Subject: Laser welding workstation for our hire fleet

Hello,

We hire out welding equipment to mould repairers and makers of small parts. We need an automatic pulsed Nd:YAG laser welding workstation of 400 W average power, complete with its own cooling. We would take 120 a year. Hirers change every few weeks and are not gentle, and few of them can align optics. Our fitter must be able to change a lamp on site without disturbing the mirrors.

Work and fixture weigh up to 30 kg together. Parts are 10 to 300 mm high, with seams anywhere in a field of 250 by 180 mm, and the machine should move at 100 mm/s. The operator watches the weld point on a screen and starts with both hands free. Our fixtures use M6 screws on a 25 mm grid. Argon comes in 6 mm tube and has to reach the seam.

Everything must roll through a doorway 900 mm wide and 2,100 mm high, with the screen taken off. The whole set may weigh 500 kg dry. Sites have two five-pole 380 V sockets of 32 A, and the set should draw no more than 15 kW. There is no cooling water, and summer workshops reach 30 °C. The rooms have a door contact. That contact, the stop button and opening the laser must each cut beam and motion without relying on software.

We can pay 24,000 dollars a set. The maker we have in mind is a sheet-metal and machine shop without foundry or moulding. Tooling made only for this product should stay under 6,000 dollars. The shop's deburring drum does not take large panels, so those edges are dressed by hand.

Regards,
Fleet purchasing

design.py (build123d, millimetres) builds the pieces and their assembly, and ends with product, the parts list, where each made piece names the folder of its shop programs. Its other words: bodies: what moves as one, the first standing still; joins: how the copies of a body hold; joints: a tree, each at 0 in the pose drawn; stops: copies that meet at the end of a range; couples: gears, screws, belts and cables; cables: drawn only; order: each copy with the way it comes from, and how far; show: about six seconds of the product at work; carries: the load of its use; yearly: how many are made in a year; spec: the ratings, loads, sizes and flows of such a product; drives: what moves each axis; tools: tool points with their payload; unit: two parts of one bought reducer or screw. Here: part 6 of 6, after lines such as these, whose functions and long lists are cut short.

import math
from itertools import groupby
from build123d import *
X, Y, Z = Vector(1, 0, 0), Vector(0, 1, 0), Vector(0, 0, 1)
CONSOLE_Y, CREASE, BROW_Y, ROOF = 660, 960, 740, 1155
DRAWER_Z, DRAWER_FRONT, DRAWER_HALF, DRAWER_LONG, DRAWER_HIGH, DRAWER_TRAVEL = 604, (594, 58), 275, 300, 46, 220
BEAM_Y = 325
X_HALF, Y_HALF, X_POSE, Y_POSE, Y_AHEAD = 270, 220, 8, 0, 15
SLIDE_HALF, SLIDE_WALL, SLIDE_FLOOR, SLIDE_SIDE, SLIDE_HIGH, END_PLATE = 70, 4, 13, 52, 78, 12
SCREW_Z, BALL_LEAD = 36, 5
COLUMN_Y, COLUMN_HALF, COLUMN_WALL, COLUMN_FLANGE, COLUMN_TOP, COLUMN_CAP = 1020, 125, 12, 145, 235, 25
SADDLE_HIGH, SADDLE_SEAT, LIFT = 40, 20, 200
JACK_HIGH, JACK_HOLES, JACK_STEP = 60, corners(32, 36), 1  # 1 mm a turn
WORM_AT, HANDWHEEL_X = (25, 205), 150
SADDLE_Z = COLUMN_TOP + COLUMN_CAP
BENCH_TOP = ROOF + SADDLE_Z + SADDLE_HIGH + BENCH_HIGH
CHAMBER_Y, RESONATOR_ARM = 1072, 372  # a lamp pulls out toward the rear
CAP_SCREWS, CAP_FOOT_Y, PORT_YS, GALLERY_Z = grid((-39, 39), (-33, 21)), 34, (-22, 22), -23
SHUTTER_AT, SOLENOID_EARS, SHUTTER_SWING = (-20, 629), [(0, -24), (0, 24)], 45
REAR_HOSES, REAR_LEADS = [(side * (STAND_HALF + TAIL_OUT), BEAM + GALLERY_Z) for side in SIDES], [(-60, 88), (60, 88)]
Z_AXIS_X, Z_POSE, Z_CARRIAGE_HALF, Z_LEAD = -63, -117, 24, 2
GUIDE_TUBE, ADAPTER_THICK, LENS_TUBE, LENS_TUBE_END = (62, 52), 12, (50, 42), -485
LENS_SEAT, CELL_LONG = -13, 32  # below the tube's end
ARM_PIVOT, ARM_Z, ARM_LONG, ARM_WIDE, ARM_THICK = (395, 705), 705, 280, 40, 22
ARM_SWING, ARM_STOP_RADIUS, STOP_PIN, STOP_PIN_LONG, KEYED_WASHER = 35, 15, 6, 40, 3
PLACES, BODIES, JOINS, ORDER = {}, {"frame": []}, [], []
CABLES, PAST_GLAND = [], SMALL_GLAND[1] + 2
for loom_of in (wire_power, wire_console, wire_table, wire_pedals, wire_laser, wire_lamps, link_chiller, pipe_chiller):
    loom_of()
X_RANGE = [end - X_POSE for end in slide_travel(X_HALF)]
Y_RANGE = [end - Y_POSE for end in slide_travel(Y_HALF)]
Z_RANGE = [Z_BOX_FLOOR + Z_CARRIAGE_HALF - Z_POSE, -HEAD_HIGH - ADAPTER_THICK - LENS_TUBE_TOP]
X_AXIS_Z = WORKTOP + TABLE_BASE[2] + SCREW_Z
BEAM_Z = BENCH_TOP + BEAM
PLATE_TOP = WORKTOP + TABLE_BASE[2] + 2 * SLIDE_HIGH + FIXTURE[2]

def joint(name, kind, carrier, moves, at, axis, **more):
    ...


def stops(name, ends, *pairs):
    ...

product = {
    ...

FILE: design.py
    "joints": [
        joint("x", "slide", "frame", "X carriage", (X_POSE, BEAM_Y, X_AXIS_Z), X, range=X_RANGE),
        joint("x screw", "hinge", "frame", "X screw", (0, BEAM_Y, X_AXIS_Z), X),
        joint("y", "slide", "X carriage", "Y carriage", (X_POSE, BEAM_Y + Y_AHEAD, X_AXIS_Z + SLIDE_HIGH), Y, range=Y_RANGE),
        joint("y screw", "hinge", "X carriage", "Y screw", (X_POSE, BEAM_Y, X_AXIS_Z + SLIDE_HIGH), Y),
        joint("lift", "slide", "frame", "laser", (0, COLUMN_Y, ROOF + SADDLE_Z), Z, range=[0, LIFT], holds_by=["Jack screw-1", "Jack housing-1"]),
        joint("handwheel", "hinge", "frame", "handwheel", (HANDWHEEL_X, COLUMN_Y + WORM_AT[0], ROOF + WORM_AT[1]), X),
        joint("z", "slide", "laser", "lens tube", (Z_AXIS_X, BEAM_Y, BEAM_Z + Z_POSE), Z, range=Z_RANGE),
        joint("z screw", "hinge", "laser", "Z screw", (Z_AXIS_X, BEAM_Y, BEAM_Z), Z),
        joint("shutter", "hinge", "laser", "shutter", (*SHUTTER_AT, BEAM_Z), -Z, range=[0, SHUTTER_SWING]),
        joint("drawer", "slide", "frame", "drawer", (0, 0, DRAWER_Z), -Y, range=[0, DRAWER_TRAVEL]),
        joint("monitor arm", "hinge", "frame", "monitor arm", (*ARM_PIVOT, ARM_Z), Z, range=[-ARM_SWING, ARM_SWING], holds_by=["Friction washer-1", "Monitor arm-1"]),
    ],
    # The limit sensors trip 4 mm before the buffers, which leaves 302 by 202 to work in.
    "stops": stops("x", X_RANGE, ("Carriage-1", "Buffer-2"), ("Carriage-1", "Buffer-1"))
    + stops("y", Y_RANGE, ("Carriage-2", "Buffer-4"), ("Carriage-2", "Buffer-3"))
    + stops("z", Z_RANGE, ("Z carriage-1", "Z housing-1"), ("Lens tube-1", "Tube adapter-1"))
    + stops("lift", (0, LIFT), ("Saddle-1", "Column cap-1"), ("Stop washer-1", "Ball bushing-1"))
    + stops("drawer", (0, DRAWER_TRAVEL), ("Drawer front-1", "Front skin-1"), ("Runner bar-1", "Runner channel-1"))
    + stops("monitor arm", (-ARM_SWING, ARM_SWING), *[("Monitor arm-1", "Stop pin-1")] * 2),
    "couples": [
        {"follows": "x screw", "drive": "x", "ratio": -360 / BALL_LEAD, "between": ["X ball screw-1", "X ball nut-1"], "unit": True},
        {"follows": "y screw", "drive": "y", "ratio": -360 / BALL_LEAD, "between": ["Y ball screw-1", "Y ball nut-1"], "unit": True},
        {"follows": "z screw", "drive": "z", "ratio": -360 / Z_LEAD, "between": ["Z lead screw-1", "Z nut-1"], "unit": True},
        {"follows": "handwheel", "drive": "lift", "ratio": 360 / JACK_STEP, "between": ["Jack worm-1", "Jack screw-1"], "unit": True},
    ],
    # Table: 0.6 N m running and 1.2 holding on a 5 mm lead at 90%; at full speed 0.3 N m are left. Lens tube: 0.25 and 0.5 N m on a 2 mm lead at 35%.
    "drives": [
        {"joint": "x", "by": ["Table stator-1", "Table rotor-1"], "rated": 670, "peak": 1350, "speed": 100},
        {"joint": "y", "by": ["Table stator-2", "Table rotor-2"], "rated": 670, "peak": 1350, "speed": 100},
        {"joint": "z", "by": ["Z stator-1", "Z lead screw-1"], "rated": 270, "peak": 540, "speed": 15},
        {"joint": "shutter", "by": ["Solenoid case-1", "Solenoid rotor-1"], "rated": 0.05, "peak": 0.1, "speed": 900},
    ],
    "tools": [
        {"on": "Fixture plate-1", "at": [X_POSE, BEAM_Y + Y_AHEAD, PLATE_TOP], "payload_kg": 30},
        {"on": "Window ring-1", "at": [0, BEAM_Y, BEAM_Z + LENS_TUBE_END - CELL_LONG], "payload_kg": 0},
    ],
    "carries": [{"on": ["Fixture plate-1"], "newtons": 300}],
    # Rails. 380 V 32 A: plug, lockable main switch, breaker, two contactors in series, fuse terminals; from there the two lamp supplies (6 kW, 16 A fuses each) and the 48 V supply (4 A).
    #   230 V, from one phase and the main breaker's neutral pole, by a 6 A breaker ahead of the contactors: computer, which gives the monitor 12 V, and the 24 V supply.
    #   48 V 7.3 A: X and Y drivers (3 A each) and Z driver (1.7 A), each with a four-core cable to its stepper; no brakes, no encoders.
    #   24 V 5 A: safety relay, fans, camera screen and the interface board (2 A fuse), whose conduit cable feeds pointer and camera, and through the dimmer ring light and spot lamp.
    #   24 V RUN: from the safety relay's third contact through the board's latch relay K1; it alone feeds the shutter and the cooling relay K2.
    #   500 V pulses: each lamp supply with its capacitor bank, by a red and a black lead in an earthed steel conduit to its lamp.
    #   Chiller: its own 380 V plug, isolator and 16 A breaker; the controller runs pump and fans, and by its probe the compressor (8 A), whose contactor the high-pressure switch drops.
    #   Earth: from the cord to a stud in the floor; from further studs to the terminals, the bench and the pump chamber; the chiller has a stud of its own.
    # Signals. The motion card fires the lamp supplies, and steps the drivers through the interface board, which reads five limit sensors, the shutter's sensor,
    #   two pedals, five console buttons, the cooling interlock and RUN, and switches gas valve, pointer and shutter.
    # Stop. Stop button, key switch, the switches of laser cover and mirror lid (in series) and room interlock open the safety relay, and so both contactors and RUN. With no software between, the shutter springs shut,
    #   K1 cuts off the step pulses and K2 opens the interlock inputs of both lamp supplies, which stop pulsing and discharge their banks; RUN's input halts the card's programme.
    #   Start resets the safety relay, and nothing moves: K1 stays out until the first green button is pressed, and the card then homes its axes.
    # Cooling. The flow switch and the chiller controller's alarm contact (water over 35 C, or no supply) lie in series with K2's coil: no flow, hot water or a pulled plug stops the lamps.
    # The argon hose has the length and place in which it is parked; to shield a seam, up to 30 loose links are snapped on
    "cables": CABLES,
    "order": ORDER,
    "show": [
        {"move": {"lift": 40, "x": -60, "y": -70}, "seconds": 0.8},
        {"move": {"lift": 0, "z": -90}, "seconds": 1},
        {"move": {"shutter": SHUTTER_SWING}, "light": True, "seconds": 0.2},
        {"move": {"x": 100}, "seconds": 1, "steady": True},
        {"move": {"y": 50}, "seconds": 0.7, "steady": True},
        {"move": {"x": -60}, "seconds": 1, "steady": True},
        {"move": {"y": -70}, "seconds": 0.7, "steady": True},
        {"move": {"shutter": 0}, "seconds": 0.2},
        {"move": {"x": 0, "y": 0, "z": 0}, "seconds": 0.8},
    ],
    "spec": {
        "grams": 430000,  # an estimate: 310 kg for the welder and 120 for the dry chiller
        "volts": 380,
        "watts": 15000,
        "mates": [["Fixture plate-1", "M6"], ["Monitor post-1", "VESA 75"], ["Motor plate-1", "NEMA 23"], ["Z housing-1", "NEMA 17"]],
        "flows": [{"of": "water", "bar": 3, **{end: [x, CHAMBER_Y + y + 10, BENCH_TOP + z] for end, (x, z), y in zip(("in", "out"), REAR_HOSES, PORT_YS)}}],
    },
}
